# Midi-size digital servo for model aircraft

**Who it is for**
- We are a small specialist brand. We sell through model shops to pilots of aerobatic aeroplanes and helicopters.
- They swap servos between airframes and repair them at the bench, so standard fit and easy repair matter as much as performance.
- Volume: 10,000 a year.

**What it does**
- Turns an output shaft to the angle commanded by the receiver's pulse, and holds it there.
- Travel: 90° to each side of centre.

**Performance**
- At 7.4 V: 750°/s unloaded, and 7.5 kg at the end of a 10 mm arm (0.74 N m).
- At 8.4 V: 0.83 N m on the same arm, with its side load.
- Full torque in bursts of up to 1.5 s; 0.15 N m held for five minutes.
- Free play at the output: 0.7° or less.

**Must fit**
- Airframe cut-out 35.5 × 15.6 mm, with a lead slot 8 mm wide and 3 mm deep at one end.
- Four mounting points at 42.4 × 7.5 mm, with 4.2 mm holes for the usual rubber mounts.
- Horns with the 25-tooth spline, 5.9 mm over the tips, held by an M3 screw that needs 4 mm of thread.
- Receiver supply of 6.0 to 8.4 V through a three-pole plug at 2.54 mm pitch, with at least 220 mm of lead outside the body.

**Limits**
- No more than 21 mm deep below the mounting face.
- No more than 38 mm tall, shaft included.
- No more than 35 g with lead.

**Environment**
- Dry-weather flying at −10 to 40 °C, with dust and engine vibration. No immersion.

**Repair**
- A pilot can replace stripped gears with a screwdriver and fingers.

**Open**
- Construction, materials, processes and suppliers are for engineering to propose.

---

## A narrow window for the gear ratio

The cut-out leaves a body 15.1 mm wide, which admits a 12 mm motor. I choose a coreless one, 13 mm long: it has no iron teeth to cog while holding, and a light rotor for reversals. At 7.4 V it runs at 29,500 rpm and stalls at 5.7 mN m and 2.5 A.

- Speed: 29,500 × 6 / 750 allows at most 236:1.
- Torque: 0.83 N m / (5.7 mN m × 0.7 efficiency) needs at least 208:1.

I set 224:1. The controller limits current to 2.5 A, so the motor's worst torque at the output is 5.7 × 224 × 0.7 = 0.89 N m. The parts are sized for that; shocks from the control surface can exceed it and are still to be worked out.

## Fitting the train and motor into 15.1 mm

| Choice | Alternative | Why it loses | Taken |
|---|---|---|---|
| Stages | Three | Wheels that fit the cover's 13.3 mm inside width give about 104:1, or 0.46 N m even at 77% efficiency | Four |
| Second gear's pin | Beside the motor pinion | Even a bare 3 mm bush, 0.2 mm clear of that pinion, pushes the wheel's edge to 7.9 mm from the centre plane; 6.65 mm is free | On a bridge over the pinion |
| Middle of the case | Nylon | Heat leaves mainly by two 12 mm strips beside the motor, 3.5 cm²: about 150 K rise at 0.15 N m | Aluminium, 14.4 cm²: 36 K |

The heat sum: 0.15 N m needs 0.42 A, which makes 0.52 W in 2.96 Ω, shed at 10 W/m²K. The five outside grooves add only about 6.5% of surface.

All axes lie on the long centre plane. Gears 1 and 3 share a pin 8 mm from the output. Gear 2 runs 6.15 mm further on and the motor 6.45 mm. Wheel 2 is a bell over the tower that carries its pin, so wheel 1 can reach the motor pinion underneath.

## Teeth that grow toward the output

| Mesh | Teeth | Module | Face | Force at 0.89 N m | Force / (face × module) |
|---|---|---|---|---|---|
| 1 | 7:36 | 0.3 | 0.9 mm | 5.4 N | 20 MPa |
| 2 | 9:32 | 0.3 | 1.1 mm | 20 N | 60 MPa |
| 3 | 9:32 | 0.3 | 1.8 mm | 65 N | 120 MPa |
| 4 | 9:31 | 0.4 | 3.2 mm | 158 N | 123 MPa |

Root stress is roughly three times the last column. Mesh 1 can therefore run brass on hard-anodised aluminium; the other three are case-hardened steel on both sides. Their contact pressure, up to about 2,000 MPa at the pitch point by estimate, needs a life test.

Each compound gear is a pinion pressed into a wheel. The pinion's shortened teeth sit in a toothed hole, so torque passes by form and not by friction.

The long pin is 1.494 mm thick. Mesh 4 puts 168 N on its 8.35 mm span: 349 N mm, or 1,070 MPa, and the third wheel adds just under a tenth. That calls for hardened bearing steel, which yields only above about 1,700 MPa; its fatigue life under reversing load has yet to be calculated. A thicker pin would thin the first pinion's rim, which is 0.375 mm.

## Keeping the horn's side load off the gears

Two ball bearings hold the output, 11.45 mm apart. At 0.83 N m a 10 mm arm pulls 83 N at the spline's top, while the last mesh pushes with 142 N, its friction left out.

- Upper: 83 × 17.8 / 11.45 + 72 = 201 N, against a 218 N static rating (6 × 10 × 2.5).
- Lower: 83 × 6.35 / 11.45 + 70 = 116 N, against 140 N (4 × 8 × 2).

At 0.89 N m the upper one reaches 217 N, so nothing is left there. Its load enters the gear cover, which also carries the mounting tabs; the case screws don't carry the pushrod's pull to the airframe.

A lug under the output gear meets a curved wall on the gear deck at ±95°. The controller stops at ±90°. A full stall on the wall presses 185 N on about 2 mm² of nylon, 93 MPa, so it is a guard against misuse and not a working stop. Whether the wall survives that plus the rotor's impact needs a sum before release; if not, it needs a metal insert.

## Sensing and wiring

A 9 mm potentiometer hangs under the deck on the output axis. A D-shaped coupler enters the output gear one way only, and two crush ribs take out its play. Three looped wires run to the board, so they can be soldered to it outside the case. The motor's pins go straight into the board.

The lead is 250 mm long. The bottom cover squeezes its grommet by 0.3 mm, and flexible adhesive ties grommet, lead and board together. After two seconds of overload the controller drops to 0.6 A.

## What each piece is made from

| Piece | Material | Process | What that asks of the shape |
|---|---|---|---|
| Middle case | Aluminium 6063-T6 | Sawn extrusion, milled, bored, anodised | One section throughout; rebates and motor seat cut afterwards |
| Gear cover, bottom cover, gear deck | PA6-GF30 | Injection moulded | Draft on tall walls; bosses tied by ribs |
| Output gear | Powder grade 8620, like 16MnCr5 | Metal injection moulded, then hobbed, hardened, ground | Cored centre; stock on journals |
| Pinions 1 to 3, wheels 2 and 3 | 16MnCr5 | Turned, hobbed, case-hardened; wheels also broached | Pinions hobbed from end to end |
| Wheel 1 | Aluminium 7075-T6 | Turned, broached, hobbed, hard anodised | Flat disc |
| Motor pinion | Brass C360 | Turned, hobbed | 0.98 mm bore, pressed on the shaft |
| Gear pins | 100Cr6 | Cut from wire, hardened, ground | Plain cylinders |
| Pin bushes | Brass C360 | Turned | Chamfer to enter the nylon |
| Coupler | Acetal | Moulded | Gate on top, under the output gear's cored hole |
| Grommet | NBR | Moulded | Flat core along the lead |
| Board | FR4 | Etched, reflowed | Edges located by the case |
| Pad, label | Foam, PET | Die cut | Self-adhesive |

At 10,000 a year, moulds pay for the covers and for the output gear, whose spline, lug and socket would each need another cut. The small gears are round and suit bar work. Motor, bearings, potentiometer, screws, plug and lead are bought.

## Built from the middle outwards

1. Press the pinion on the motor with the shaft backed, then bond the motor into the case.
2. Fit bushes, lower bearing and potentiometer to the deck.
3. Seat the deck. Set gear 1 down on the output's side of the tower, slide it 4 mm under the bridge and drop the long pin through it. Then drop in the short pin, gear 2, the output gear and gear 3. Gear 3 passes a flat on the output's collar with 0.18 mm to spare, at mid-travel only.
4. Slide on the gear cover with its bearing and bushes.
5. Solder the lead and the potentiometer's wires to the board, lay it in from below, solder the motor's pins and close the bottom cover with four 1.6 × 22 mm screws. The threads they form in the nylon resist vibration.

For repair, the same four screws free the gear cover. The ground journals slide in their bearings, so no puller is needed. Once the other gears are out, fingers draw the long pin by the 7.5 mm that stand above gear 1, which then slides out from under the bridge.

## Verdict on the brief

| Target | Result |
|---|---|
| Cut-out, lead slot | Met: body 35.0 × 15.1 mm; the grommet stands 0.7 mm out, in the slot |
| Mounting points | Met: 42.4 × 7.5 mm, 4.2 mm holes |
| Depth 21 mm, height 38 mm | Met: 18.9 and 33.9 mm |
| 35 g | To be weighed; estimate 29 g |
| 0.74 N m at 7.4 V | To be tested: 5.4 mN m after electrical losses × 224 × 0.7 = 0.85 N m |
| 0.83 N m at 8.4 V | To be tested: 0.89 N m; needs 65% efficiency |
| 750°/s | To be tested: 790°/s before gear friction |
| Side load on a 10 mm arm | Not shown: 201 N on 218 N at 0.83 N m, for a pull no higher than the spline's top; 2.3 mm higher uses up the rating. Limit the pull's height or fit a stronger upper bearing; cover and tabs to be tested |
| ±90°, following and holding the pulse's angle | Travel met, with 5° to the stops; control to be tested, as the board's components and program aren't in the model yet |
| Bursts of 1.5 s | Controller allows 2 s; winding temperature to be tested |
| 0.15 N m for five minutes | Controller allows about 0.21 N m; 36 K rise to be tested |
| Free play 0.7° | At risk: 0.36° in the teeth, about 0.23° in the fits, and up to 0.13° in mesh 4 from seat centres 0.02 mm out make 0.72°; the centres must hold closer, then be tested |
| Spline, M3 screw | Met: 25 teeth, 5.9 mm, 5 mm of thread |
| Supply, plug, lead | Plug and lead met: 2.54 mm pitch, about 245 mm outside; board to be tested from 6.0 to 8.4 V |
| Dust, vibration, −10 to 40 °C | To be tested; joints are rebated, not sealed |
| Gear change by hand | Partly missed: gears 1 to 3 and output come out by hand; the motor pinion is pressed on its shaft |

The weak spots are the upper bearing's margin, the nylon stop and the pin fits. The 0.006 mm of play on the pins is finer than we can hold in hardened bores, so pins are matched to bores by lot. Spare gears must therefore come with matched pins that also fit the old bushes, which is not settled. The long pin slides at both ends: pressed into the deck, it would hold gear 1 captive and miss the brief. Its lower end lets mesh 4 shift by 0.003 mm on a 6.2 mm radius, which is 0.03° of the free play.

## A motor pinion out of the pilot's reach

The motor pinion has no cheap cure: its motor is bonded into the case and soldered to the board. One question for the buyer, to be answered before release: may a stripped motor pinion be a workshop repair, with motor and middle case replaced together? If not, motor and pinion must come out by hand as one, from a clamp that still carries the heat and a plug on the board; that has yet to be worked out, and the model doesn't have it.

design.py (build123d, millimetres) builds the pieces and their assembly, and ends with product, the parts list, where each made piece names the folder of its shop programs. Its other words: bodies: what moves as one, the first standing still; joins: how the copies of a body hold; joints: a tree, each at 0 in the pose drawn; stops: copies that meet at the end of a range; couples: gears, screws, belts and cables; cables: drawn only; order: each copy with the way it comes from, and how far; show: about six seconds of the product at work; in_place: wound, tied or threaded where it sits; yearly: how many are made in a year; spec: the ratings, loads, sizes and flows of such a product; drives: what moves each axis; tools: tool points with their payload. Part 1 of 2:

FILE: design.py
"""Digital coreless midi servo: a motor drives a 25-tooth output spline through four spur stages, and a board holds it at the commanded angle."""

from collections import namedtuple
from functools import cache
from math import acos, cos, pi, radians, sin, tan

from build123d import *


# ---- Case. Heights named _Z are measured from the base.
LENGTH, WIDTH, HEIGHT = 35, 15.1, 30
CORNER_BEVEL = 0.75
LOW_SEAM_Z, HIGH_SEAM_Z = 1.8, 16.4
SKIN_DRAFT = 1
DRAFT, LEAD_IN, SMALL_LEAD_IN, INSIDE_ROUND = 0.5, 0.3, 0.2, 0.3

# ---- Cooling grooves of the middle case
GROOVE_COUNT, GROOVE_PITCH, FIRST_GROOVE_Z = 5, 2.3, 5.2
GROOVE_D, GROOVE_DEPTH = 1.5, 0.3

# ---- Gear cover
LEDGE_Z, ROOF_Z = 25, 28.9
CORNER_ROUND, HOOD_ROUND, EDGE_ROUND, RING_ROUND, RING_BLEND, SMALL_ROUND = 1, 0.7, 0.5, 0.3, 0.15, 0.3
FOOT_MARGIN = 0.1
HOOD_TAPER_X = -10
HOOD_END_X, HOOD_END_WIDTH, HOOD_CORNER = 16.8, 13.6, 1.3
BEVEL_START_X, BEVEL_START_WIDTH, BEVEL_FOOT_Z = -8, 14.5, 25.7
ROOF_END_X, ROOF_END_WIDTH, REAR_BEVEL = 14, 7.8, 1.5
OUTER_RING_D, OUTER_RING_Z, INNER_RING_D = 12.2, 29.5, 9.5
SHAFT_HOLE_D = 6.2
LABEL_X, LABEL_LENGTH, LABEL_WIDTH, LABEL_CORNER, LABEL_T = 4.1, 12, 8.6, 1.1, 0.15
LABEL_RECESS, LABEL_MARGIN = 0.1, 0.15

# ---- Mounting tabs: the midi servo pattern, 42.4 x 7.5
TAB_Z, TAB_T = 18.9, 2
TAB_SPAN, TAB_WIDTH, TAB_CORNER = 48.6, 14.7, 1
MOUNT_PITCH_X, MOUNT_PITCH_Y, MOUNT_HOLE_D, MOUNT_MOUTH, MOUTH_BLEND = 42.4, 7.5, 4.2, 1.4, 0.8

# ---- Output: the 25T servo horn spline, 5.9 over the tips, with an M3 horn screw
OUTPUT_X = -9.1
SPLINE_TEETH, SPLINE_D, SPLINE_ROOT_D, SPLINE_LAND = 25, 5.9, 5.1, 0.14
SPLINE_TOP_Z, SPLINE_CHAMFER = 33.9, 0.45
HORN_THREAD_D, HORN_THREAD_PITCH, HORN_SINK_D = 3, 0.5, 3.5
SPLINE_FOOT_Z = 29.2
HORN_THREAD_DEPTH, HORN_DRILL_DEPTH, DRILL_POINT = 5, 6.5, 140
TRAVEL, STOP_ANGLE = 90, 95  # degrees to each side of the centre, as commanded and to the end stops

# ---- Gear train, 224 : 1, greased. Lost motion at the output: 0.36 degrees in the teeth and 0.23 in the fits of pins and journals.
Gear = namedtuple("Gear", "module teeth shift addendum backlash")
PRESSURE_ANGLE = 20
MOTOR_PINION, WHEEL_1 = Gear(0.3, 7, 0.6, 0.75, 0.015), Gear(0.3, 36, -0.6, 1, 0.065)  # module 0.3 is the finest hob
PINION_1, WHEEL_2 = Gear(0.3, 9, 0.5, 0.85, 0.015), Gear(0.3, 32, -0.5, 1, 0.025)
PINION_2, WHEEL_3 = Gear(0.3, 9, 0.5, 0.85, 0.012), Gear(0.3, 32, -0.5, 0.9, 0.012)  # wheel 3 drops past the output's journal
PINION_3, OUTPUT_WHEEL = Gear(0.4, 9, 0.5, 0.85, 0.012), Gear(0.4, 31, -0.5, 1, 0.012)
MIDDLE_X = OUTPUT_X + PINION_3.module * (PINION_3.teeth + OUTPUT_WHEEL.teeth) / 2
TOWER_X = MIDDLE_X + PINION_2.module * (PINION_2.teeth + WHEEL_3.teeth) / 2
MOTOR_X = MIDDLE_X + MOTOR_PINION.module * (MOTOR_PINION.teeth + WHEEL_1.teeth) / 2
END_PLAY, OUTPUT_PLAY, GEAR_ROOM, BREAK = 0.05, 0.1, 0.2, 0.1  # end play at each face of a compound gear, and of the output
MOTOR_PINION_Z, MOTOR_PINION_LENGTH, MOTOR_PINION_BORE = 16.9, 1.7, 0.98  # tight on the thinnest shaft
PINION_1_LENGTH, WHEEL_1_WIDTH = 2.5, 0.9
PINION_3_LENGTH, WHEEL_3_WIDTH = 5.7, 1.8
HUB_D, HUB_LENGTH = 2.6, 0.3  # pinion 3 stands on a hub, which keeps pinion 1 under the output gear whichever way is up
WHEEL_2_Z, WHEEL_2_WIDTH = 18.7, 1.1
BELL_D, BELL_BORE, BELL_TOP = 7.2, 6, 1.3  # wheel 2 is a bell over the tower
STUB_DEPTH, STUB_PRESS, STUB_ROOT_ROOM = 2, 0.012, 0.05  # a stub is 2 modules over its root diameter
BORE_RELIEF, BORE_RELIEF_RUN = 0.01, 0.5  # the wheel's grip closes a pinion's bore, which is wider under the stub and a little past it
OUTPUT_GEAR_Z, OUTPUT_GEAR_WIDTH = 20.3, 3.2
NECK_D, COLLAR_D, COLLAR_T, COLLAR_FLAT = 5.6, 6.8, 0.3, 2.9  # at mid-travel wheel 3 passes the collar's flat
SPINDLE_D = 4.6  # the output's lower end, which passes wheel 1 and stands on its bearing
LUG_INNER_R, LUG_OUTER_R, LUG_ANGLE, LUG_HEIGHT = 3.7, 5.45, 25, 1.7  # the stop lug under the output gear
SOCKET_D, SOCKET_FLAT, SOCKET_DEPTH = 3, 1.2, 2  # the coupler's socket; its one flat lets it in one way only
CORE_HOLE_D = 2  # cores out the thick middle of the moulded output gear
COUPLER_HEIGHT, COUPLER_PLAY, COUPLER_GRIP = 1.7, 0.05, 0.03  # it slides into the output gear and is pressed on the potentiometer's shaft
CRUSH_RIB_D, CRUSH, COUPLER_RIB_PITCH = 0.5, 0.02, 0.9  # crush ribs take the play out of the coupler and of the gear cover

# ---- Pins, bushes and bearings. All pin ends slide, so gear 1 comes out by hand too. Pins are matched by lot to the hardened bores.
# The moulds are trimmed until the seats' centres hold 0.02.
LONG_BORE, SHORT_BORE, PIN_PLAY, PIN_CHAMFER = 1.5, 1, 0.006, 0.15  # the thin pin leaves pinion 2 a rim as deep as its teeth
LONG_PIN_D, SHORT_PIN_D = LONG_BORE - PIN_PLAY, SHORT_BORE - PIN_PLAY
BUSH_D, BUSH_PROUD, BUSH_BOSS_D = 3, 0.2, 5
SEAT_PRESS, JOURNAL_SLIP = 0.03, 0.005  # bushes and outer rings are pressed in the nylon; the ground journals slide, so the servo opens by hand
Bearing = namedtuple("Bearing", "bore outside width inner_ring relief")
# A stall at 8.4 V on a 10 mm horn loads the bearings with at most 202 N above and 118 N below.
UPPER_BEARING, UPPER_BEARING_Z = Bearing(6, 10, 2.5, 7.2, 8.6), 26.3  # MR106, static rating 218 N
LOWER_BEARING, LOWER_BEARING_Z = Bearing(4, 8, 2, 5.2, 6.8), 15.1  # MR84, static rating 140 N
RING_CHAMFER, RING_GAP, SHAFT_PLAY = 0.05, 0.05, 0.03  # inside the bought units
RELIEF_DEPTH = 0.15  # a seat's shoulder touches one ring only
UPPER_JOURNAL_D, LOWER_JOURNAL_D = UPPER_BEARING.bore - JOURNAL_SLIP, LOWER_BEARING.bore - JOURNAL_SLIP

# ---- Inside of the case
CASE_WALL, CASE_GUSSET, CASE_FILLET, CRADLE_WALL = 1.2, 3.2, 0.5, 1
REBATE_PLAY, REBATE_CORNER, LOW_REBATE, HIGH_REBATE = 0.1, 1.5, 0.6, 0.9
RIM_WALL, ROOF_WALL, RIB, LIP_PLAY, FLOOR = 0.9, 1, 0.8, 0.05, 0.9
SCREW_PITCH_X, SCREW_PITCH_Y = 30.8, 10.9
SCREW_D, SCREW_PITCH, SCREW_LENGTH, SCREW_THREAD, SCREW_HEAD_D, SCREW_HEAD_T = 1.6, 0.35, 22, 7, 2.8, 0.8
SCREW_HOLE_D, SCREW_SINK_D, SCREW_SINK_DEPTH, SCREW_NOTCH_R, SCREW_SEAT_R = 1.8, 3, 0.85, 1, 2.1
SCREW_PILOT_D, SCREW_PILOT_DEPTH, SCREW_BOSS_R = 1.35, 6.2, 1.8
DECK_TOP_Z, DECK_RIB_PITCH = 17.2, 24
STOP_INNER_R, STOP_OUTER_R, STOP_GAP = 4.2, 6, 0.1  # the two end stops are the ends of one curved wall
TOWER_D, TOWER_PLAY, TOWER_TOP_Z = 5.6, 0.02, 21.6

# ---- Motor, potentiometer, board and lead
MOTOR_D, MOTOR_LENGTH, MOTOR_SEAT_D, MOTOR_CAP_D, MOTOR_CAP_T, MOTOR_LEDGE_D = 12, 13, 12.03, 11, 0.8, 11.3  # the motor slides in and is bonded
MOTOR_FLAT, MOTOR_LEDGE_CORNER = 4.9, 1.6  # a flat on the end cap clocks the motor's pins; the ledge's opening is milled with the seat
MOTOR_NOSE_D, MOTOR_NOSE_HEIGHT, MOTOR_SHAFT_D = 3.2, 1.2, 1
MOTOR_SHAFT_UNDER = 0.008  # the shaft is sold 0.005 to 0.011 under its size
MOTOR_PIN_D, MOTOR_PIN_LENGTH, MOTOR_PIN_PITCH, MOTOR_PIN_HOLE = 0.7, 0.9, 5, 1
POT_D, POT_HEIGHT, POT_NOSE_D, POT_NOSE_HEIGHT, POT_SHAFT_D, POT_FLAT = 9, 3.8, 3, 0.8, 1.3, 0.35
POT_EAR_R, POT_EAR_ANGLE, POT_EAR_T, POT_EAR_HOLE, POT_BOSS_D, POT_CUP_WALL = 6, 20, 0.5, 1.5, 2.8, 1.1
POT_SCREW_D, POT_SCREW_LENGTH, POT_SCREW_HEAD_D, POT_SCREW_HEAD_T, POT_SCREW_POINT, POT_PILOT_D = 1.4, 5, 2.7, 1.16, 1.12, 1.1
POT_TAG_PITCH, POT_TAG_X, POT_TAG_LENGTH, POT_TAG_WIDTH, POT_TAG_T = 2, -2, 1.4, 0.8, 0.3
POT_WIRE_D, POT_LOOP_X = 0.6, -4.2
BOARD_T, BOARD_X0, BOARD_X1, BOARD_CORNER = 0.8, -15.2, 11.4, 0.5
BOARD_BED_LENGTH, BOARD_BED_WIDTH = 27, 13.6  # the bottom cover's ledge under the board's long edges
BOARD_TONGUE_X, BOARD_TONGUE = -13.1, 6.2  # the end that passes between two screws
LEAD_PADS_X, LEAD_PAD_PITCH, LEAD_HOLE = -13.9, 1.5, 0.7
POTTING_LENGTH, POTTING_WIDTH, POTTING_HEIGHT = 2.6, 5.6, 2.2  # adhesive that ties the lead and its joints to board and grommet
POT_PADS_X, POT_PADS_Y, POT_PAD_PITCH, POT_PAD_HOLE = -12, 3.5, 1.2, 0.5
PAD_LENGTH, PAD_WIDTH, PAD_CORNER, PAD_T, PAD_X = 24, 10, 1, 1, -0.5
NOTCH_WIDTH, NOTCH_HEIGHT = 5.2, 2.6
GROMMET_LIP, GROMMET_FLANGE, GROMMET_NOSE, GROMMET_CORNER = 0.5, 0.8, 0.7, 0.6
GROMMET_SQUEEZE, GROMMET_GRIP = 0.3, 0.1  # the bottom cover squeezes the grommet, which then grips the lead
CORE_D, LEAD_LENGTH = 1.2, 250  # three cores of 26 AWG
LEAD_BEND_R, HANK_R, HANK_TURNS, HANK_PITCH = 5, 8.5, 3, 1.5
PLUG_LENGTH, PLUG_WIDTH, PLUG_T, PLUG_PITCH = 14, 7.9, 2.6, 2.54  # JR servo plug
PLUG_KEY, PLUG_SOCKET, PLUG_WINDOW_LENGTH, PLUG_WINDOW_WIDTH = 0.5, 0.8, 2.5, 1.2
PLUG_X, PLUG_Y, PLUG_FAN = -2, 11.6, 6  # the cores fan out to the plug's pitch

# ---- Heights that follow from the stack
CASE_HEIGHT = HIGH_SEAM_Z - LOW_SEAM_Z
DECK_Z = HIGH_SEAM_Z - HIGH_REBATE
BOARD_Z = LOW_SEAM_Z + LOW_REBATE - BOARD_T
MOTOR_Z = BOARD_Z + BOARD_T + MOTOR_LENGTH
LEAD_Z = LOW_SEAM_Z + NOTCH_HEIGHT / 2
POTTING_X = CASE_WALL + GROMMET_FLANGE - LENGTH / 2
BUSH_LENGTH = DECK_TOP_Z + BUSH_PROUD - DECK_Z
GEAR_1_Z = DECK_Z + BUSH_LENGTH + END_PLAY
GEAR_3_TOP_Z = GEAR_1_Z + PINION_1_LENGTH + END_PLAY + PINION_3_LENGTH
PINION_2_Z = TOWER_TOP_Z + BUSH_PROUD + 2 * END_PLAY  # gear 2 floats as far as gears 1 and 3 together
PINION_2_LENGTH = GEAR_3_TOP_Z - PINION_2_Z
BELL_DEPTH = PINION_2_Z - WHEEL_2_Z
COVER_BUSH_Z = GEAR_3_TOP_Z + END_PLAY
BRIDGE_Z = MOTOR_PINION_Z + MOTOR_PINION_LENGTH + GEAR_ROOM
SHORT_PIN_Z = TOWER_TOP_Z + BUSH_PROUD - BUSH_LENGTH
LONG_PIN_LENGTH = COVER_BUSH_Z + BUSH_LENGTH - DECK_Z - GEAR_ROOM
SHORT_PIN_LENGTH = COVER_BUSH_Z + BUSH_LENGTH - SHORT_PIN_Z - GEAR_ROOM
COLLAR_TOP_Z = UPPER_BEARING_Z - OUTPUT_PLAY
COUPLER_Z = LOWER_BEARING_Z
CUP_FLOOR_Z = LOWER_BEARING_Z - RELIEF_DEPTH - FLOOR
POT_Z = CUP_FLOOR_Z - BREAK
POT_EAR_Z = POT_Z - POT_HEIGHT
LIP_LENGTH, LIP_WIDTH = LENGTH - 2 * (RIM_WALL + LIP_PLAY), WIDTH - 2 * (RIM_WALL + LIP_PLAY)
REBATE_LENGTH, REBATE_WIDTH = LIP_LENGTH + 2 * REBATE_PLAY, LIP_WIDTH + 2 * REBATE_PLAY
BOARD_WIDTH = LIP_WIDTH  # the case's rebate locates the board
SCREW_PLACES = [(i * SCREW_PITCH_X / 2, j * SCREW_PITCH_Y / 2) for i in (-1, 1) for j in (-1, 1)]
POT_EARS = [(k * POT_EAR_R * cos(radians(POT_EAR_ANGLE)), k * POT_EAR_R * sin(radians(POT_EAR_ANGLE))) for k in (-1, 1)]
LEAD_PADS = [(LEAD_PADS_X, k * LEAD_PAD_PITCH) for k in (-1, 0, 1)]
POT_PADS = [(POT_PADS_X, POT_PADS_Y + k * POT_PAD_PITCH) for k in (-1, 0, 1)]
MOTOR_PADS = [(MOTOR_X, k * MOTOR_PIN_PITCH / 2) for k in (-1, 1)]

UP = (Align.CENTER, Align.CENTER, Align.MIN)
DOWN = (Align.CENTER, Align.CENTER, Align.MAX)


# ---- Shared sketches


def polar(r, angle):
    return r * cos(angle), r * sin(angle)


def both_sides(points):
    """The corners of an outline that is symmetric about the long centre plane."""
    return [(x, -y) for x, y in points] + points[::-1]


def tip_d(gear):
    return gear.module * (gear.teeth + 2 * (gear.addendum + gear.shift))


def root_d(gear):
    return gear.module * (gear.teeth + 2 * (gear.shift - 1.25))


def stub_d(gear):
    return root_d(gear) + STUB_DEPTH * gear.module


def tooth_gaps(gear):
    """The spaces between involute teeth; one tooth points along +x."""
    angle, pitch_d = radians(PRESSURE_ANGLE), gear.module * gear.teeth
    base, root, tip = pitch_d / 2 * cos(angle), root_d(gear) / 2, tip_d(gear) / 2 + 0.02
    thickness = gear.module * (pi / 2 + 2 * gear.shift * tan(angle)) - gear.backlash

    def half_gap(r):
        roll = acos(min(base / r, 1))
        return pi / gear.teeth - thickness / pitch_d - (tan(angle) - angle) + (tan(roll) - roll)

    foot = max(base, root)
    radii = [foot + (tip - foot) * k / 4 for k in range(5)]
    with BuildSketch() as gap:
        with BuildLine():
            for side in (-1, 1):
                flank = Spline([polar(r, side * half_gap(r)) for r in radii])
                Line(flank @ 1, (tip + gear.module, 0))
                if foot > root:
                    Line(polar(root, side * half_gap(foot)), flank @ 0)
            ThreePointArc(polar(root, -half_gap(foot)), (root, 0), polar(root, half_gap(foot)))
        make_face()
    with BuildSketch() as gaps:
        with PolarLocations(0, gear.teeth, 180 / gear.teeth):
            add(gap.sketch)
    return gaps.sketch


def stub_socket(pinion):
    """The toothed hole of a wheel, which grips the shortened teeth of its pinion's stub."""
    with BuildSketch() as socket:
        Circle((stub_d(pinion) - STUB_PRESS) / 2)
        add(tooth_gaps(pinion._replace(backlash=0)), mode=Mode.SUBTRACT)
        Circle((root_d(pinion) + STUB_ROOT_ROOM) / 2)
    return socket.sketch


def spline_outline():
    land, pitch = SPLINE_LAND / SPLINE_D, 2 * pi / SPLINE_TEETH
    corners = [(SPLINE_ROOT_D, (land - pitch) / 2), (SPLINE_D, -land), (SPLINE_D, land), (SPLINE_ROOT_D, (pitch - land) / 2)]
    with BuildSketch() as outline:
        Polygon([polar(d / 2, k * pitch + a) for k in range(SPLINE_TEETH) for d, a in corners], align=None)
    return outline.sketch


def sector(inner, outer, angle):
    """A part of a ring, symmetric about -x."""
    with BuildSketch() as outline:
        Circle(outer)
        Circle(inner, mode=Mode.SUBTRACT)
        Polygon((0, 0), *[polar(2 * outer, radians(180 + k * angle / 2)) for k in (-1, 0, 1)], align=None, mode=Mode.INTERSECT)
    return outline.sketch


def case_outline(rounding=0):
    with BuildSketch() as outline:
        Rectangle(LENGTH, WIDTH)
        chamfer(outline.vertices(), CORNER_BEVEL)
        if rounding:
            fillet(outline.vertices(), rounding)
    return outline.sketch


def screw_corners(radius):
    """The four corners of the case, each rounded about its screw."""
    reach = 3
    with BuildSketch() as corners:
        with GridLocations(SCREW_PITCH_X + 2 * (reach - radius), SCREW_PITCH_Y + 2 * (reach - radius), 2, 2):
            RectangleRounded(2 * reach, 2 * reach, radius)
    return corners.sketch


def lip_outline(inset=0):
    """What enters a rebate of the middle case, notched for the screws."""
    with BuildSketch() as outline:
        Rectangle(LIP_LENGTH - 2 * inset, LIP_WIDTH - 2 * inset)
        add(screw_corners(SCREW_NOTCH_R + inset), mode=Mode.SUBTRACT)
    return outline.sketch


def flatted(diameter, flat):
    """A round with one flat, which lies that far from the axis toward -x."""
    with BuildSketch() as outline:
        Circle(diameter / 2)
        with Locations((-flat, 0)):
            Rectangle(diameter, diameter, align=(Align.MAX, Align.CENTER), mode=Mode.SUBTRACT)
    return outline.sketch


def crush_rib(height):
    """An upright rib with a tapered tip."""
    with BuildPart() as rib:
        Cylinder(CRUSH_RIB_D / 2, height - SMALL_LEAD_IN, align=UP)
        with Locations((0, 0, height)):
            Cone(CRUSH_RIB_D / 2, CRUSH_RIB_D / 8, SMALL_LEAD_IN, align=DOWN)
    return rib.part


# ---- Case


def hood_facets():
    """The rear bevel, the end slope and the two flanks of the roof; their normals point out."""
    roof, foot_z = ROOF_Z - HIGH_SEAM_Z, BEVEL_FOOT_Z - HIGH_SEAM_Z
    facets = [Plane((REAR_BEVEL - LENGTH / 2, 0, roof), z_dir=(-1, 0, 1)), Plane((ROOF_END_X, 0, roof), z_dir=(roof - foot_z, 0, HOOD_END_X - ROOF_END_X))]
    for side in (1, -1):
        start = Vector(BEVEL_START_X, side * BEVEL_START_WIDTH / 2, roof)
        crest, foot = Vector(ROOF_END_X, side * ROOF_END_WIDTH / 2, roof), Vector(HOOD_END_X, side * HOOD_END_WIDTH / 2, foot_z)
        facets.append(Plane(start, z_dir=(crest - start).cross(foot - start) * side))
    return facets


def hood_outline(wall=0):
    rear, half = -LENGTH / 2 + wall, WIDTH / 2 - wall
    with BuildSketch() as outline:
        Polygon(both_sides([(rear, half), (HOOD_TAPER_X, half), (HOOD_END_X - wall, HOOD_END_WIDTH / 2 - wall)]), align=None)
        fillet(outline.vertices().group_by(Axis.X)[-1], HOOD_CORNER)
        if not wall:
            add(case_outline(CORNER_ROUND), mode=Mode.INTERSECT)
    return outline.sketch


@cache
def gear_cover_skin():
    """The outside of the gear cover; z = 0 is its rim."""
    level = lambda z: Plane.XY.offset(z - HIGH_SEAM_Z)
    with BuildPart() as hood:
        extrude(level(TAB_Z) * hood_outline(), ROOF_Z - TAB_Z, taper=SKIN_DRAFT)
        for facet in hood_facets():
            split(bisect_by=facet, keep=Keep.BOTTOM)
        fillet(hood.edges().filter_by(lambda e: e.bounding_box().min.Z > LEDGE_Z - HIGH_SEAM_Z), HOOD_ROUND)
    with BuildPart() as tabs:
        with BuildSketch(level(TAB_Z)):
            RectangleRounded(TAB_SPAN, TAB_WIDTH, TAB_CORNER)
        extrude(amount=TAB_T)
        fillet(tabs.edges().group_by(Axis.Z)[-1], EDGE_ROUND)
        fillet(tabs.edges().group_by(Axis.Z)[0], SMALL_ROUND)
        with BuildSketch(level(TAB_Z)) as holes:
            with GridLocations(MOUNT_PITCH_X, MOUNT_PITCH_Y, 2, 2):
                Circle(MOUNT_HOLE_D / 2)
            with GridLocations(TAB_SPAN, MOUNT_PITCH_Y, 2, 2):
                Rectangle(TAB_SPAN - MOUNT_PITCH_X, MOUNT_MOUTH)
            fillet(holes.vertices().filter_by(lambda v: MOUNT_PITCH_X / 2 < abs(v.X) < TAB_SPAN / 2), MOUTH_BLEND)
        extrude(amount=TAB_T, mode=Mode.SUBTRACT)
    with BuildPart() as skin:
        extrude(level(TAB_Z) * case_outline(CORNER_ROUND), LEDGE_Z - TAB_Z, taper=SKIN_DRAFT)
        fillet(skin.edges().group_by(Axis.Z)[-1], SMALL_ROUND)
        add(tabs.part)
        roots = skin.edges().filter_by(Axis.Y).filter_by_position(Axis.X, -LENGTH / 2, LENGTH / 2)
        fillet(roots.group_by(Axis.Z)[0], EDGE_ROUND)  # blend from the tabs into the end walls
        extrude(case_outline(), TAB_Z - HIGH_SEAM_Z)
        add(hood.part)
        with BuildSketch(level(LEDGE_Z)) as foot:  # blend from the hood into the ledge
            Polygon(both_sides([(0, WIDTH / 2 - EDGE_ROUND), (HOOD_END_X + FOOT_MARGIN, HOOD_END_WIDTH / 2 + FOOT_MARGIN)]), align=None)
            fillet(foot.vertices().group_by(Axis.X)[-1], HOOD_CORNER + FOOT_MARGIN)
        extrude(amount=SMALL_ROUND, taper=45)
        for diameter, top in ((OUTER_RING_D, OUTER_RING_Z), (INNER_RING_D, HEIGHT)):
            with Locations((OUTPUT_X, 0, top - HIGH_SEAM_Z)):
                Cylinder(diameter / 2, ROOF_WALL, align=DOWN)
            rims = skin.edges(Select.LAST).filter_by(GeomType.CIRCLE).filter_by(lambda e: abs(e.radius - diameter / 2) < BREAK)
            fillet(rims.sort_by(Axis.Z)[0], RING_BLEND)
            fillet(skin.edges().group_by(Axis.Z)[-1], RING_ROUND)
        with BuildSketch(level(ROOF_Z)), Locations((LABEL_X, 0)):  # recess of the label
            RectangleRounded(LABEL_LENGTH + 2 * LABEL_MARGIN, LABEL_WIDTH + 2 * LABEL_MARGIN, LABEL_CORNER + LABEL_MARGIN)
        extrude(amount=-LABEL_RECESS, mode=Mode.SUBTRACT)
    return skin.part


def make_gear_cover():
    level = lambda z: Plane.XY.offset(z - HIGH_SEAM_Z)
    ceiling = ROOF_Z - ROOF_WALL
    with BuildPart() as room:
        extrude(hood_outline(RIM_WALL), ceiling - HIGH_SEAM_Z, taper=DRAFT)
        for facet in hood_facets():
            split(bisect_by=facet.offset(-ROOF_WALL), keep=Keep.BOTTOM)
        fillet(room.edges().filter_by_position(Axis.Z, LEDGE_Z - ROOF_WALL - HIGH_SEAM_Z, ROOF_Z), INSIDE_ROUND)
        with BuildSketch():
            Rectangle(LENGTH - 2 * RIM_WALL, WIDTH - 2 * RIM_WALL)
        extrude(amount=LEDGE_Z - ROOF_WALL - HIGH_SEAM_Z, taper=DRAFT)
        extrude(level(ROOF_Z) * screw_corners(SCREW_BOSS_R), DECK_TOP_Z - ROOF_Z, taper=DRAFT, mode=Mode.SUBTRACT)
        with BuildSketch(level(UPPER_BEARING_Z)):  # bearing housing and the ribs that tie the bosses to the walls
            with Locations((OUTPUT_X, 0)):
                Circle(UPPER_BEARING.outside / 2 + ROOF_WALL)
            with Locations((OUTPUT_X + UPPER_BEARING.bore / 2, 0)):
                Rectangle(LENGTH, WIDTH, align=(Align.MAX, Align.CENTER))
            with Locations((MIDDLE_X, 0), (TOWER_X, 0)):
                Rectangle(RIB, WIDTH)
            Rectangle(LENGTH, RIB)
        extrude(amount=ROOF_Z - UPPER_BEARING_Z, mode=Mode.SUBTRACT)
        with Locations(level(COVER_BUSH_Z + BUSH_PROUD)), Locations((MIDDLE_X, 0), (TOWER_X, 0)):
            Cylinder(BUSH_BOSS_D / 2, ROOF_Z - COVER_BUSH_Z, align=UP, mode=Mode.SUBTRACT)
    with BuildPart() as cover:
        add(gear_cover_skin())
        add(room.part, mode=Mode.SUBTRACT)
        below = lambda x, y, z: Plane((x, y, z - HIGH_SEAM_Z), z_dir=(0, 0, -1))
        with Locations(below(OUTPUT_X, 0, UPPER_BEARING_Z)):  # bearing seat
            seat, depth = (UPPER_BEARING.outside - SEAT_PRESS) / 2, UPPER_BEARING.width
            CounterSinkHole(seat, seat + LEAD_IN, depth, 90)
            Hole(UPPER_BEARING.relief / 2, depth + RELIEF_DEPTH)
            Hole(SHAFT_HOLE_D / 2)
        seat = (BUSH_D - SEAT_PRESS) / 2
        with Locations([below(x, 0, COVER_BUSH_Z + BUSH_PROUD) for x in (MIDDLE_X, TOWER_X)]):  # bush seats
            Cylinder(seat, BUSH_LENGTH - BUSH_PROUD, align=DOWN, mode=Mode.SUBTRACT)
            Cone(seat, seat + SMALL_LEAD_IN, SMALL_LEAD_IN, align=DOWN, mode=Mode.SUBTRACT)
        with Locations([below(x, y, DECK_TOP_Z) for x, y in SCREW_PLACES]):  # pilots of the case screws
            Cylinder(SCREW_PILOT_D / 2, SCREW_PILOT_DEPTH, align=DOWN, mode=Mode.SUBTRACT)
            Cone(SCREW_PILOT_D / 2, SCREW_HOLE_D / 2, SCREW_PITCH, align=DOWN, mode=Mode.SUBTRACT)
    return cover.part


def case_profile(ledge_stock=0):
    """The extruded section: two bays with open screw channels, and the motor's cradle between them."""
    with BuildSketch() as opening:  # for the motor's end cap
        add(flatted(MOTOR_LEDGE_D - 2 * ledge_stock, MOTOR_FLAT + LIP_PLAY - ledge_stock), rotation=180)
        fillet(opening.vertices().group_by(Axis.X)[-1], MOTOR_LEDGE_CORNER)
    with BuildSketch() as bays:
        Rectangle(LENGTH - 2 * CASE_WALL, WIDTH - 2 * CASE_WALL)
        chamfer(bays.vertices(), CASE_GUSSET)
        with Locations((MOTOR_X, 0)):
            Circle(MOTOR_D / 2 + CRADLE_WALL, mode=Mode.SUBTRACT)
        fillet(bays.vertices().filter_by(lambda v: abs(v.X - MOTOR_X) < MOTOR_D / 3), CASE_FILLET)
        for x, y in SCREW_PLACES:
            SlotCenterPoint((x - x / abs(x) * CASE_FILLET, y - y / abs(y) * CASE_FILLET), (x, y), SCREW_HOLE_D)
    with BuildSketch() as profile:
        add(case_outline())
        add(bays.sketch, mode=Mode.SUBTRACT)
        with Locations((MOTOR_X, 0)):
            add(opening.sketch, mode=Mode.SUBTRACT)
    return profile.sketch


def make_middle_case():
    with BuildPart() as case:
        extrude(case_profile(), CASE_HEIGHT)
        for height, depth in ((0, LOW_REBATE), (CASE_HEIGHT, -HIGH_REBATE)):  # rebates for the bottom cover and the deck
            with BuildSketch(Plane.XY.offset(height)):
                RectangleRounded(REBATE_LENGTH, REBATE_WIDTH, REBATE_CORNER)
            extrude(amount=depth, mode=Mode.SUBTRACT)
        with Locations((MOTOR_X, 0, DECK_Z - LOW_SEAM_Z)):  # motor seat
            seat = MOTOR_SEAT_D / 2
            Cylinder(seat, DECK_Z - MOTOR_Z + MOTOR_LENGTH - MOTOR_CAP_T, align=DOWN, mode=Mode.SUBTRACT)
            Cone(seat, seat + LEAD_IN, LEAD_IN, align=DOWN, mode=Mode.SUBTRACT)
        with Locations((-LENGTH / 2, 0, 0)):  # notch for the grommet
            Box(3 * CASE_WALL, NOTCH_WIDTH, NOTCH_HEIGHT, align=UP, mode=Mode.SUBTRACT)
        for side in case_outline().edges():
            middle, along = side @ 0.5, side % 0.5
            out = along.cross(Vector(0, 0, 1))
            centre = middle + out * (GROOVE_D / 2 - GROOVE_DEPTH) * (1 if out.dot(middle) > 0 else -1)
            with Locations([Plane(centre + (0, 0, FIRST_GROOVE_Z + k * GROOVE_PITCH - LOW_SEAM_Z), z_dir=along) for k in range(GROOVE_COUNT)]):
                Cylinder(GROOVE_D / 2, side.length + GROOVE_D, mode=Mode.SUBTRACT)
    return case.part


def make_bottom_cover():
    with BuildPart() as cover:
        extrude(case_outline(), LOW_SEAM_Z)
        fillet(cover.edges().group_by(Axis.Z)[0], EDGE_ROUND)
        with BuildSketch(Plane.XY.offset(LOW_SEAM_Z)):  # a lip lands on the rebate's floor round each screw; both ends are alike
            add(lip_outline())
        extrude(amount=LOW_REBATE)
        chamfer(cover.edges().group_by(Axis.Z)[-1], SMALL_LEAD_IN)
        with BuildSketch(Plane.XY.offset(LOW_SEAM_Z)):
            add(lip_outline(RIB))
            Rectangle(LENGTH, NOTCH_WIDTH + 2 * (GROMMET_LIP + REBATE_PLAY))
        extrude(amount=LOW_REBATE, mode=Mode.SUBTRACT)
        with Locations((0, 0, BOARD_Z - LIP_PLAY)):  # the ledge shuts the board into the rebate
            Box(BOARD_BED_LENGTH, BOARD_BED_WIDTH, LOW_SEAM_Z, align=UP, mode=Mode.SUBTRACT)
        with BuildSketch(Plane.XY.offset(FLOOR)):  # tray
            add(lip_outline(RIB))
            add(screw_corners(SCREW_SEAT_R), mode=Mode.SUBTRACT)
        extrude(amount=LOW_SEAM_Z - FLOOR, mode=Mode.SUBTRACT)
        fillet(cover.edges().filter_by_position(Axis.Z, FLOOR, FLOOR), INSIDE_ROUND)
        with Locations([Plane((x, y, 0), z_dir=(0, 0, -1)) for x, y in SCREW_PLACES]):
            CounterBoreHole(SCREW_HOLE_D / 2, SCREW_SINK_D / 2, SCREW_SINK_DEPTH)
    return cover.part


def tower_window():
    """Where wheel 1 reaches in under the tower. The bore centres the deck on the motor's nose."""
    with BuildSketch() as window:
        with Locations((TOWER_X, 0)):
            Circle(TOWER_D / 2 + LIP_PLAY)
        with Locations((MIDDLE_X + tip_d(WHEEL_1) / 2 + GEAR_ROOM, 0)):
            Rectangle(TOWER_D, 2 * TOWER_D, align=(Align.MIN, Align.CENTER), mode=Mode.SUBTRACT)
        with Locations((MOTOR_X, 0)):
            Circle((MOTOR_NOSE_D + TOWER_PLAY) / 2)
    return window.sketch


def make_gear_deck():
    level = lambda z: Plane.XY.offset(z - DECK_Z)
    at = lambda x, z: (x, 0, z - DECK_Z)
    ears = [(OUTPUT_X + x, y) for x, y in POT_EARS]
    rib_inset = CRUSH_RIB_D - 2 * (LIP_PLAY + CRUSH)
    with BuildPart() as deck:
        extrude(lip_outline(), DECK_TOP_Z - DECK_Z)
        chamfer(deck.edges().group_by(Axis.Z)[-1], SMALL_LEAD_IN)
        for places in (GridLocations(DECK_RIB_PITCH, LIP_WIDTH - rib_inset, 2, 2), GridLocations(LIP_LENGTH - rib_inset, LIP_WIDTH / 2, 2, 2)):
            with Locations(level(HIGH_SEAM_Z)), Locations(places.local_locations):  # ribs that centre the gear cover
                add(crush_rib(DECK_TOP_Z - HIGH_SEAM_Z))
        with BuildSketch():  # housing of the lower bearing; under it, the cup of the potentiometer with its two posts
            with Locations((OUTPUT_X, 0)):
                Circle(POT_D / 2 + GEAR_ROOM + POT_CUP_WALL)
            with Locations(ears):
                Circle(POT_BOSS_D / 2)
        extrude(amount=POT_EAR_Z - DECK_Z, taper=DRAFT)
        with BuildSketch(level(POT_EAR_Z)), Locations((OUTPUT_X, 0)):
            Circle(POT_D / 2 + GEAR_ROOM)
        extrude(amount=CUP_FLOOR_Z - POT_EAR_Z, taper=DRAFT, mode=Mode.SUBTRACT)
        with Locations(level(POT_EAR_Z)), Locations(ears):
            Cylinder(POT_PILOT_D / 2, POT_SCREW_LENGTH, align=UP, mode=Mode.SUBTRACT)
            Cone(POT_SCREW_D / 2, POT_PILOT_D / 2, LEAD_IN, align=UP, mode=Mode.SUBTRACT)
        with Locations(at(OUTPUT_X, DECK_TOP_Z)):  # bearing seat; the hole in its floor centres the potentiometer's nose
            seat, depth = (LOWER_BEARING.outside - SEAT_PRESS) / 2, DECK_TOP_Z - LOWER_BEARING_Z
            CounterSinkHole(seat, seat + SMALL_LEAD_IN, depth, 90)
            Hole(LOWER_BEARING.relief / 2, depth + RELIEF_DEPTH)
            Hole(POT_NOSE_D / 2 + LIP_PLAY)
        stop_wall = sector(STOP_INNER_R, STOP_OUTER_R, 360 - 2 * STOP_ANGLE - LUG_ANGLE)
        extrude(Plane(at(OUTPUT_X, DECK_TOP_Z)) * stop_wall, OUTPUT_GEAR_Z - STOP_GAP - DECK_TOP_Z, taper=DRAFT)
        with Locations(at(MIDDLE_X, DECK_TOP_Z)):  # seat of the middle bush; bush and pin stand on the motor's cradle
            seat = (BUSH_D - SEAT_PRESS) / 2
            CounterSinkHole(seat, seat + SMALL_LEAD_IN, counter_sink_angle=90)
        with BuildSketch(level(DECK_TOP_Z)):  # tower that carries the pin of gear 2 over the motor pinion
            with Locations((TOWER_X, 0)):
                Circle(TOWER_D / 2)
        extrude(amount=TOWER_TOP_Z - DECK_TOP_Z, taper=DRAFT)
        with Locations(at(TOWER_X, TOWER_TOP_Z)):  # seat of the tower's bush
            CounterSinkHole(seat, seat + SMALL_LEAD_IN, TOWER_TOP_Z - SHORT_PIN_Z, 90)
        extrude(tower_window(), BRIDGE_Z - DECK_Z, mode=Mode.SUBTRACT)
    return deck.part


def make_label():
    with BuildPart() as label:
        with BuildSketch():
            RectangleRounded(LABEL_LENGTH, LABEL_WIDTH, LABEL_CORNER)
        extrude(amount=LABEL_T)
    return label.part


def lead_slot():
    with BuildSketch() as slot:
        SlotCenterToCenter(2 * CORE_D, CORE_D - GROMMET_GRIP)
    return slot.sketch


def make_grommet():  # origin: where the lead's axis meets the outside of the end wall
    free_height = NOTCH_HEIGHT + GROMMET_SQUEEZE
    flange = (NOTCH_WIDTH + 2 * GROMMET_LIP, free_height + GROMMET_LIP)
    with BuildPart() as grommet:
        for x, (width, height) in ((0, flange), (-GROMMET_NOSE, (NOTCH_WIDTH, free_height))):
            with BuildSketch(Plane.YZ.offset(x)), Locations((0, (height - free_height) / 2)):
                RectangleRounded(width, height, GROMMET_CORNER)
        loft()
        Box(CASE_WALL, NOTCH_WIDTH, free_height, align=(Align.MIN, Align.CENTER, Align.CENTER))
        with Locations((CASE_WALL, 0, GROMMET_LIP / 2)):
            Box(GROMMET_FLANGE, *flange, align=(Align.MIN, Align.CENTER, Align.CENTER))
        extrude(Plane.YZ * lead_slot(), NOTCH_WIDTH, both=True, mode=Mode.SUBTRACT)
    return grommet.part


# ---- Gear train


def output_profile():
    """The outline of the output gear from its lower journal up to the spline's top, as (radius, z)."""
    z = lambda height: height - OUTPUT_GEAR_Z
    lower, upper, tip, spline = LOWER_JOURNAL_D / 2, UPPER_JOURNAL_D / 2, tip_d(OUTPUT_WHEEL) / 2, SPLINE_D / 2
    end, shoulder, collar = z(LOWER_BEARING_Z), z(LOWER_BEARING_Z) + LOWER_BEARING.width, z(COLLAR_TOP_Z)
    return [
        (0, end), (lower - PIN_CHAMFER, end), (lower, end + LEAD_IN), (lower, shoulder), (SPINDLE_D / 2, shoulder), (SPINDLE_D / 2, 0),
        (tip - BREAK, 0), (tip, BREAK), (tip, OUTPUT_GEAR_WIDTH), (NECK_D / 2, OUTPUT_GEAR_WIDTH),
        (NECK_D / 2, collar - COLLAR_T), (COLLAR_D / 2, collar - COLLAR_T), (COLLAR_D / 2, collar),
        (upper, collar), (upper, z(UPPER_BEARING_Z) + UPPER_BEARING.width), (spline, z(SPLINE_FOOT_Z)),
        (spline, z(SPLINE_TOP_Z) - SPLINE_CHAMFER), (spline - SPLINE_CHAMFER, z(SPLINE_TOP_Z)), (0, z(SPLINE_TOP_Z)),
    ]


def coupler_socket():  # the room for the coupler in the output gear, and the cored hole behind it
    with BuildPart() as socket:
        mouth = Plane.XY.offset(LOWER_BEARING_Z - OUTPUT_GEAR_Z)
        extrude(mouth * flatted(SOCKET_D, SOCKET_FLAT), SOCKET_DEPTH)
        extrude(mouth * flatted(SOCKET_D + 2 * BREAK, SOCKET_FLAT + BREAK), BREAK, taper=45)
        with BuildSketch(mouth):
            Circle(CORE_HOLE_D / 2)
        extrude(amount=OUTPUT_GEAR_Z + OUTPUT_GEAR_WIDTH - LOWER_BEARING_Z, taper=DRAFT)
    return socket.part


def stop_lug():
    with BuildPart() as lug:
        extrude(sector(LUG_INNER_R, LUG_OUTER_R, LUG_ANGLE), LUG_HEIGHT, dir=(0, 0, -1), taper=DRAFT)
    return lug.part


def make_output_gear():
    level = lambda z: Plane.XY.offset(z - OUTPUT_GEAR_Z)
    with BuildPart() as gear:
        with BuildSketch(Plane.XZ):
            Polygon(output_profile(), align=None)
        revolve(axis=Axis.Z)
        extrude(tooth_gaps(OUTPUT_WHEEL), OUTPUT_GEAR_WIDTH, dir=(0, 0, 1), mode=Mode.SUBTRACT)
        with BuildSketch(level(SPLINE_FOOT_Z)):
            Circle(SPLINE_D)
            add(spline_outline(), mode=Mode.SUBTRACT)
        extrude(amount=SPLINE_TOP_Z - SPLINE_FOOT_Z, mode=Mode.SUBTRACT)
        core = (HORN_THREAD_D - HORN_THREAD_PITCH) / 2
        with Locations(level(SPLINE_TOP_Z)):
            CounterSinkHole(HORN_THREAD_D / 2, HORN_SINK_D / 2, HORN_THREAD_DEPTH, 90)
            Hole(core, HORN_DRILL_DEPTH)
        with Locations(level(SPLINE_TOP_Z - HORN_DRILL_DEPTH)):
            Cone(0, core, core / tan(radians(DRILL_POINT / 2)), align=DOWN, mode=Mode.SUBTRACT)
        with Locations((-COLLAR_FLAT, 0, UPPER_BEARING_Z - OUTPUT_GEAR_Z)):
            Box(COLLAR_D, COLLAR_D, 2 * COLLAR_T, align=(Align.MAX, Align.CENTER, Align.MAX), mode=Mode.SUBTRACT)
        add(coupler_socket(), mode=Mode.SUBTRACT)
        add(stop_lug())
    return gear.part


def pinion_profile(gear, length, stub, hub=0):
    """The blank's outline from the stub's end, as (radius, z)."""
    tip, seat, end = tip_d(gear) / 2, stub_d(gear) / 2, length - hub
    start = [(seat - BREAK, 0), (seat, 2 * BREAK), (seat, stub), (tip, stub)] if stub else [(tip - BREAK, 0), (tip, BREAK)]
    return [*start, (tip, end - BREAK), (tip - BREAK, end), *([(HUB_D / 2, end), (HUB_D / 2, length)] if hub else [])]


def pinion(gear, length, stub, bore, hub=0):
    with BuildPart() as part:
        with BuildSketch(Plane.XZ):
            Polygon((0, 0), *pinion_profile(gear, length, stub, hub), (0, length), align=None)
        revolve(axis=Axis.Z)
        with Locations(Plane.XY.offset(length), -Plane.XY):
            CounterSinkHole(bore / 2, bore / 2 + BREAK, counter_sink_angle=90)
        if stub:
            Cylinder((bore + BORE_RELIEF) / 2, stub + BORE_RELIEF_RUN, align=UP, mode=Mode.SUBTRACT)
        extrude(tooth_gaps(gear), length, dir=(0, 0, 1), mode=Mode.SUBTRACT)
    return part.part


def make_motor_pinion():
    return pinion(MOTOR_PINION, MOTOR_PINION_LENGTH, 0, MOTOR_PINION_BORE)


def make_pinion_1():
    return pinion(PINION_1, PINION_1_LENGTH, WHEEL_1_WIDTH, LONG_BORE)


def make_pinion_2():
    return pinion(PINION_2, PINION_2_LENGTH, BELL_TOP, SHORT_BORE)


def make_pinion_3():
    return pinion(PINION_3, PINION_3_LENGTH, WHEEL_3_WIDTH, LONG_BORE, HUB_LENGTH)


def wheel(gear, width, mate):
    with BuildPart() as part:
        Cylinder(tip_d(gear) / 2, width, align=UP)
        chamfer(part.edges().filter_by(GeomType.CIRCLE), BREAK)
        extrude(tooth_gaps(gear), width, dir=(0, 0, 1), mode=Mode.SUBTRACT)
        extrude(stub_socket(mate), width, dir=(0, 0, 1), mode=Mode.SUBTRACT)
    return part.part


def make_wheel_1():
    return wheel(WHEEL_1, WHEEL_1_WIDTH, PINION_1)


def make_wheel_2():
    height = BELL_DEPTH + BELL_TOP
    with BuildPart() as part:
        Cylinder(tip_d(WHEEL_2) / 2, WHEEL_2_WIDTH, align=UP)
        chamfer(part.edges().group_by(Axis.Z)[0], BREAK)
        Cylinder(BELL_D / 2, height, align=UP)
        chamfer(part.edges().group_by(Axis.Z)[-1], LEAD_IN)
        Cylinder(BELL_BORE / 2, BELL_DEPTH, align=UP, mode=Mode.SUBTRACT)
        extrude(tooth_gaps(WHEEL_2), WHEEL_2_WIDTH, dir=(0, 0, 1), mode=Mode.SUBTRACT)
        extrude(stub_socket(PINION_2), height, dir=(0, 0, 1), mode=Mode.SUBTRACT)
    return part.part


def make_wheel_3():
    return wheel(WHEEL_3, WHEEL_3_WIDTH, PINION_3)


def gear_pin(diameter, length):
    with BuildPart() as pin:
        Cylinder(diameter / 2, length, align=UP)
        chamfer(pin.edges().filter_by(GeomType.CIRCLE), PIN_CHAMFER)
    return pin.part


def make_long_pin():
    return gear_pin(LONG_PIN_D, LONG_PIN_LENGTH)


def make_short_pin():
    return gear_pin(SHORT_PIN_D, SHORT_PIN_LENGTH)


def pin_bush(bore):  # knurled outside; the chamfered end enters its seat
    with BuildPart() as bush:
        Cylinder(BUSH_D / 2, BUSH_LENGTH, align=UP)
        chamfer(bush.edges().group_by(Axis.Z)[0], SMALL_LEAD_IN)
        with Locations((0, 0, BUSH_LENGTH)):
            CounterSinkHole(bore / 2, bore / 2 + SMALL_LEAD_IN, BUSH_LENGTH, 90)
    return bush.part


def make_bush():
    return pin_bush(LONG_BORE)


def make_small_bush():
    return pin_bush(SHORT_BORE)


def make_coupler():
    with BuildPart() as coupler:
        extrude(flatted(SOCKET_D - COUPLER_PLAY, SOCKET_FLAT - COUPLER_PLAY), COUPLER_HEIGHT)
        chamfer(coupler.edges().group_by(Axis.Z)[-1], LEAD_IN)
        with Locations((CRUSH_RIB_D / 2 - SOCKET_FLAT - CRUSH, 0)), GridLocations(1, COUPLER_RIB_PITCH, 1, 2):
            add(crush_rib(COUPLER_HEIGHT - LEAD_IN))
        extrude(flatted(POT_SHAFT_D - COUPLER_GRIP, POT_FLAT - COUPLER_GRIP / 2), COUPLER_HEIGHT, mode=Mode.SUBTRACT)
        extrude(flatted(POT_SHAFT_D + 2 * BREAK, POT_FLAT + BREAK), SMALL_LEAD_IN, taper=45, mode=Mode.SUBTRACT)
    return coupler.part


# ---- Board


def board_outline():
    with BuildSketch() as outline:
        with Locations((BOARD_TONGUE_X, 0)):
            Rectangle(BOARD_X1 - BOARD_TONGUE_X, BOARD_WIDTH, align=(Align.MIN, Align.CENTER))
            Rectangle(BOARD_TONGUE_X - BOARD_X0, BOARD_TONGUE, align=(Align.MAX, Align.CENTER))
        fillet(outline.vertices(), BOARD_CORNER)
    return outline.sketch


def make_board():
    with BuildPart() as board:
        extrude(board_outline(), BOARD_T)
        for pads, diameter in ((LEAD_PADS, LEAD_HOLE), (POT_PADS, POT_PAD_HOLE), (MOTOR_PADS, MOTOR_PIN_HOLE)):
            with Locations(pads):
                Hole(diameter / 2)
    return board.part


def make_pad():
    with BuildPart() as pad:
        with BuildSketch():
            RectangleRounded(PAD_LENGTH, PAD_WIDTH, PAD_CORNER)
        extrude(amount=PAD_T)
    return pad.part


# ---- Bought parts


def bearing_ring(inside, outside, width):
    with BuildPart() as ring:
        Cylinder(outside / 2, width, align=UP)
        Hole(inside / 2)
        chamfer(ring.edges().filter_by(GeomType.CIRCLE), RING_CHAMFER)
    return ring.part


def make_inner_ring(bearing):
    return bearing_ring(bearing.bore, bearing.inner_ring, bearing.width)


def make_outer_ring(bearing):
    return bearing_ring(bearing.inner_ring + RING_GAP, bearing.outside, bearing.width)


def make_motor_can():  # origin: the middle of the front face
    with BuildPart() as can:
        Cylinder(MOTOR_D / 2, MOTOR_LENGTH - MOTOR_CAP_T, align=DOWN)
        fillet(can.edges().group_by(Axis.Z)[-1], LEAD_IN)
        with BuildSketch():
            add(flatted(MOTOR_CAP_D, MOTOR_FLAT), rotation=180)
        extrude(amount=-MOTOR_LENGTH)
        Cylinder(MOTOR_NOSE_D / 2, MOTOR_NOSE_HEIGHT, align=UP)
        chamfer(can.edges().group_by(Axis.Z)[-1], LEAD_IN)
        with Locations((0, 0, -MOTOR_LENGTH)), GridLocations(1, MOTOR_PIN_PITCH, 1, 2):
            Cylinder(MOTOR_PIN_D / 2, MOTOR_PIN_LENGTH, align=DOWN)
        Hole((MOTOR_SHAFT_D + SHAFT_PLAY) / 2)  # open through the end cap, for the anvil of the press
    return can.part


def make_motor_rotor():
    reach = MOTOR_PINION_Z + MOTOR_PINION_LENGTH - MOTOR_Z
    with BuildPart() as rotor:
        with Locations((0, 0, reach)):
            Cylinder((MOTOR_SHAFT_D - MOTOR_SHAFT_UNDER) / 2, reach + MOTOR_LENGTH - MOTOR_CAP_T - BREAK, align=DOWN)
        chamfer(rotor.edges().group_by(Axis.Z)[-1], BREAK)
    return rotor.part


def make_pot_body():  # origin: the middle of the front face
    with BuildPart() as body:
        Cylinder(POT_D / 2, POT_HEIGHT, align=DOWN)
        Cylinder(POT_NOSE_D / 2, POT_NOSE_HEIGHT, align=UP)
        chamfer(body.edges().group_by(Axis.Z)[-1], SMALL_LEAD_IN)
        with BuildSketch(Plane.XY.offset(-POT_HEIGHT)):
            Circle(POT_D / 2)
            SlotCenterToCenter(2 * POT_EAR_R, POT_BOSS_D, POT_EAR_ANGLE)
            with Locations(POT_EARS):
                Circle(POT_EAR_HOLE / 2, mode=Mode.SUBTRACT)
        extrude(amount=-POT_EAR_T)
        with Locations((POT_TAG_X, 0, -POT_HEIGHT - POT_EAR_T)), GridLocations(1, POT_TAG_PITCH, 1, 3):
            Box(POT_TAG_T, POT_TAG_WIDTH, POT_TAG_LENGTH, align=DOWN)
        Hole((POT_SHAFT_D + SHAFT_PLAY) / 2)  # open through the back, for the anvil of the press
    return body.part


def make_pot_shaft():  # the coupler is pressed down to the end of the flat
    flat_z = COUPLER_Z + BREAK - POT_Z
    with BuildPart() as shaft:
        with Locations((0, 0, flat_z)):
            Cylinder(POT_SHAFT_D / 2, flat_z + POT_HEIGHT - BREAK, align=DOWN)
        extrude(Plane.XY.offset(flat_z) * flatted(POT_SHAFT_D, POT_FLAT), COUPLER_HEIGHT - BREAK)
        chamfer(shaft.edges().group_by(Axis.Z)[-1], PIN_CHAMFER)
    return shaft.part


def pan_screw(d, length, head_d, head_t, point):
    with BuildPart() as screw:
        Cylinder(head_d / 2, head_t, align=UP)
        fillet(screw.edges().group_by(Axis.Z)[-1], head_t * 0.4)
        Cylinder(d / 2, length - point, align=DOWN)
        with Locations((0, 0, -length)):
            Cone(d / 4, d / 2, point, align=UP)
        with Locations((0, 0, head_t)), PolarLocations(0, 2, 0, 180):
            Box(head_d * 0.6, head_d * 0.15, head_t * 0.7, align=DOWN, mode=Mode.SUBTRACT)
    return screw.part


def make_case_screw():
    return pan_screw(SCREW_D, SCREW_LENGTH, SCREW_HEAD_D, SCREW_HEAD_T, SCREW_PITCH)


def make_pot_screw():
    return pan_screw(POT_SCREW_D, POT_SCREW_LENGTH, POT_SCREW_HEAD_D, POT_SCREW_HEAD_T, POT_SCREW_POINT)

def make_plug():  # origin: on the floor under the wire end
    with BuildPart() as plug:
        Box(PLUG_LENGTH, PLUG_WIDTH, PLUG_T, align=(Align.MIN, Align.CENTER, Align.MIN))
        chamfer(plug.edges().filter_by(Axis.X).group_by(Axis.Z)[-1], PLUG_KEY)  # the two bevels key it
        with Locations((PLUG_LENGTH, 0, PLUG_T / 2)), GridLocations(1, PLUG_PITCH, 1, 3):
            Box(PLUG_LENGTH, PLUG_SOCKET, PLUG_SOCKET, mode=Mode.SUBTRACT)
        with Locations((PLUG_LENGTH / 2, 0, PLUG_T)), GridLocations(1, PLUG_PITCH, 1, 3):
            Box(PLUG_WINDOW_LENGTH, PLUG_WINDOW_WIDTH, PLUG_SOCKET, mode=Mode.SUBTRACT)
    return plug.part


def make_potting():  # origin: on the board, at the grommet's inner face; the bared conductors turn into their holes inside it
    with BuildPart() as bead:
        Box(POTTING_LENGTH, POTTING_WIDTH, POTTING_HEIGHT, align=(Align.MIN, Align.CENTER, Align.MIN))
        fillet(bead.edges().filter_by(lambda e: e.center().X > 0 and e.center().Z > 0), POTTING_HEIGHT / 3)
        with BuildSketch(Plane.YZ), Locations((0, LEAD_Z - BOARD_Z - BOARD_T)):
            SlotCenterToCenter(2 * LEAD_PAD_PITCH, CORE_D)
        extrude(amount=LEAD_PADS_X - POTTING_X, mode=Mode.SUBTRACT)
    return bead.part


# ---- Wiring


def lead_way(k):
    """Core k (-1, 0, 1) of the lead: from its pad through the grommet, round a hank behind the servo, into the plug."""
    side, exit_x, near = k * CORE_D, -LENGTH / 2 - GROMMET_NOSE, PLUG_Y
    ends = (LEAD_PADS_X - exit_x) + (pi - 2) * LEAD_BEND_R + near + (PLUG_X - exit_x)
    straight = (LEAD_LENGTH - ends) / HANK_TURNS / 2 - pi * HANK_R
    right_x, top = PLUG_X - PLUG_FAN - HANK_R, CORE_D / 2 + HANK_TURNS * HANK_PITCH
    middle, climb = (LEAD_Z + top) / 2, radians(12)
    rise = (near / 2 - LEAD_BEND_R) * tan(climb)
    way = [
        ((*LEAD_PADS[k + 1], LEAD_Z), (-1, 0, 0)),
        ((POTTING_X, side, LEAD_Z), (-1, 0, 0)),
        ((exit_x, side, LEAD_Z), (-1, 0, 0)),
        *[((exit_x - LEAD_BEND_R + side, y, z), (0, *polar(1, climb))) for y, z in ((LEAD_BEND_R, middle - rise), (near - LEAD_BEND_R, middle + rise))],
        ((exit_x, near - side, top), (1, 0, 0)),
    ]
    corners = [(right_x, angle) for angle in (-90, 0, 90)] + [(right_x - straight, angle) for angle in (90, 180, 270)]
    for turn in range(HANK_TURNS):
        for step, (x, angle) in enumerate(corners):
            dx, dy = polar(HANK_R + side, radians(angle))
            way.append(((x + dx, near + HANK_R + dy, top - (turn + step / 5) * HANK_PITCH), (*polar(1, radians(angle + 90)), 0)))
    way += [((PLUG_X - PLUG_FAN, near - side, CORE_D / 2), (1, 0, 0)), ((PLUG_X, PLUG_Y - k * PLUG_PITCH, PLUG_T / 2), (1, 0, 0))]
    return [["case", list(point), list(direction)] for point, direction in way]


def pot_wire_way(k):
    """Wire k of the potentiometer, with a loop that lets the board be soldered outside the case."""
    (tag_x, tag_y), (pad_x, pad_y) = (OUTPUT_X + POT_TAG_X, k * POT_TAG_PITCH), POT_PADS[k + 1]
    top, bottom = POT_EAR_Z - POT_EAR_T - POT_TAG_LENGTH, BOARD_Z + BOARD_T
    r, y = (top - bottom) / 4, (tag_y + pad_y) / 2
    down, out, back = [0, 0, -1], [1, 0, 0], [-1, 0, 0]
    way = [
        ([tag_x, tag_y, top], down), ([tag_x + r, tag_y, top - r], out), ([POT_LOOP_X, y, top - r], out), ([POT_LOOP_X + r, y, top - 2 * r], down),
        ([POT_LOOP_X, y, bottom + r], back), ([pad_x + r, pad_y, bottom + r], back), ([pad_x, pad_y, bottom], down),
    ]
    return [["case", point, direction] for point, direction in way]


if __name__ == "__main__":
    TURNED, FLIPPED = (0, 0, 180), (0, 180, 0)
    case_screw, pot_screw = make_case_screw(), make_pot_screw()
    assembly = Compound(children=[
        Location((0, 0, LOW_SEAM_Z)) * make_middle_case(),  # Middle case-1
        Location((0, 0, HIGH_SEAM_Z)) * make_gear_cover(),  # Gear cover-1
        Location((0, 0, 0)) * make_bottom_cover(),  # Bottom cover-1
        Location((0, 0, DECK_Z)) * make_gear_deck(),  # Gear deck-1
        Location((LABEL_X, 0, ROOF_Z - LABEL_RECESS)) * make_label(),  # Label-1
        Location((MOTOR_X, 0, MOTOR_Z)) * make_motor_can(),  # Motor can-1
        Location((MOTOR_X, 0, MOTOR_Z)) * make_motor_rotor(),  # Motor rotor-1
        Location((MOTOR_X, 0, MOTOR_PINION_Z)) * make_motor_pinion(),  # Motor pinion-1
        Location((MIDDLE_X, 0, GEAR_1_Z), TURNED) * make_wheel_1(),  # First wheel-1
        Location((MIDDLE_X, 0, GEAR_1_Z), TURNED) * make_pinion_1(),  # First pinion-1
        Location((TOWER_X, 0, WHEEL_2_Z)) * make_wheel_2(),  # Second wheel-1
        Location((TOWER_X, 0, PINION_2_Z)) * make_pinion_2(),  # Second pinion-1
        Location((MIDDLE_X, 0, GEAR_3_TOP_Z), FLIPPED) * make_wheel_3(),  # Third wheel-1
        Location((MIDDLE_X, 0, GEAR_3_TOP_Z), FLIPPED) * make_pinion_3(),  # Third pinion-1
        Location((OUTPUT_X, 0, OUTPUT_GEAR_Z), TURNED) * make_output_gear(),  # Output gear-1
        Location((OUTPUT_X, 0, COUPLER_Z), TURNED) * make_coupler(),  # Coupler-1
        Location((OUTPUT_X, 0, UPPER_BEARING_Z)) * make_inner_ring(UPPER_BEARING),  # Upper bearing inner ring-1
        Location((OUTPUT_X, 0, UPPER_BEARING_Z)) * make_outer_ring(UPPER_BEARING),  # Upper bearing outer ring-1
        Location((OUTPUT_X, 0, LOWER_BEARING_Z)) * make_inner_ring(LOWER_BEARING),  # Lower bearing inner ring-1
        Location((OUTPUT_X, 0, LOWER_BEARING_Z)) * make_outer_ring(LOWER_BEARING),  # Lower bearing outer ring-1
        Location((MIDDLE_X, 0, DECK_Z)) * make_long_pin(),  # Long pin-1
        Location((TOWER_X, 0, SHORT_PIN_Z)) * make_short_pin(),  # Short pin-1
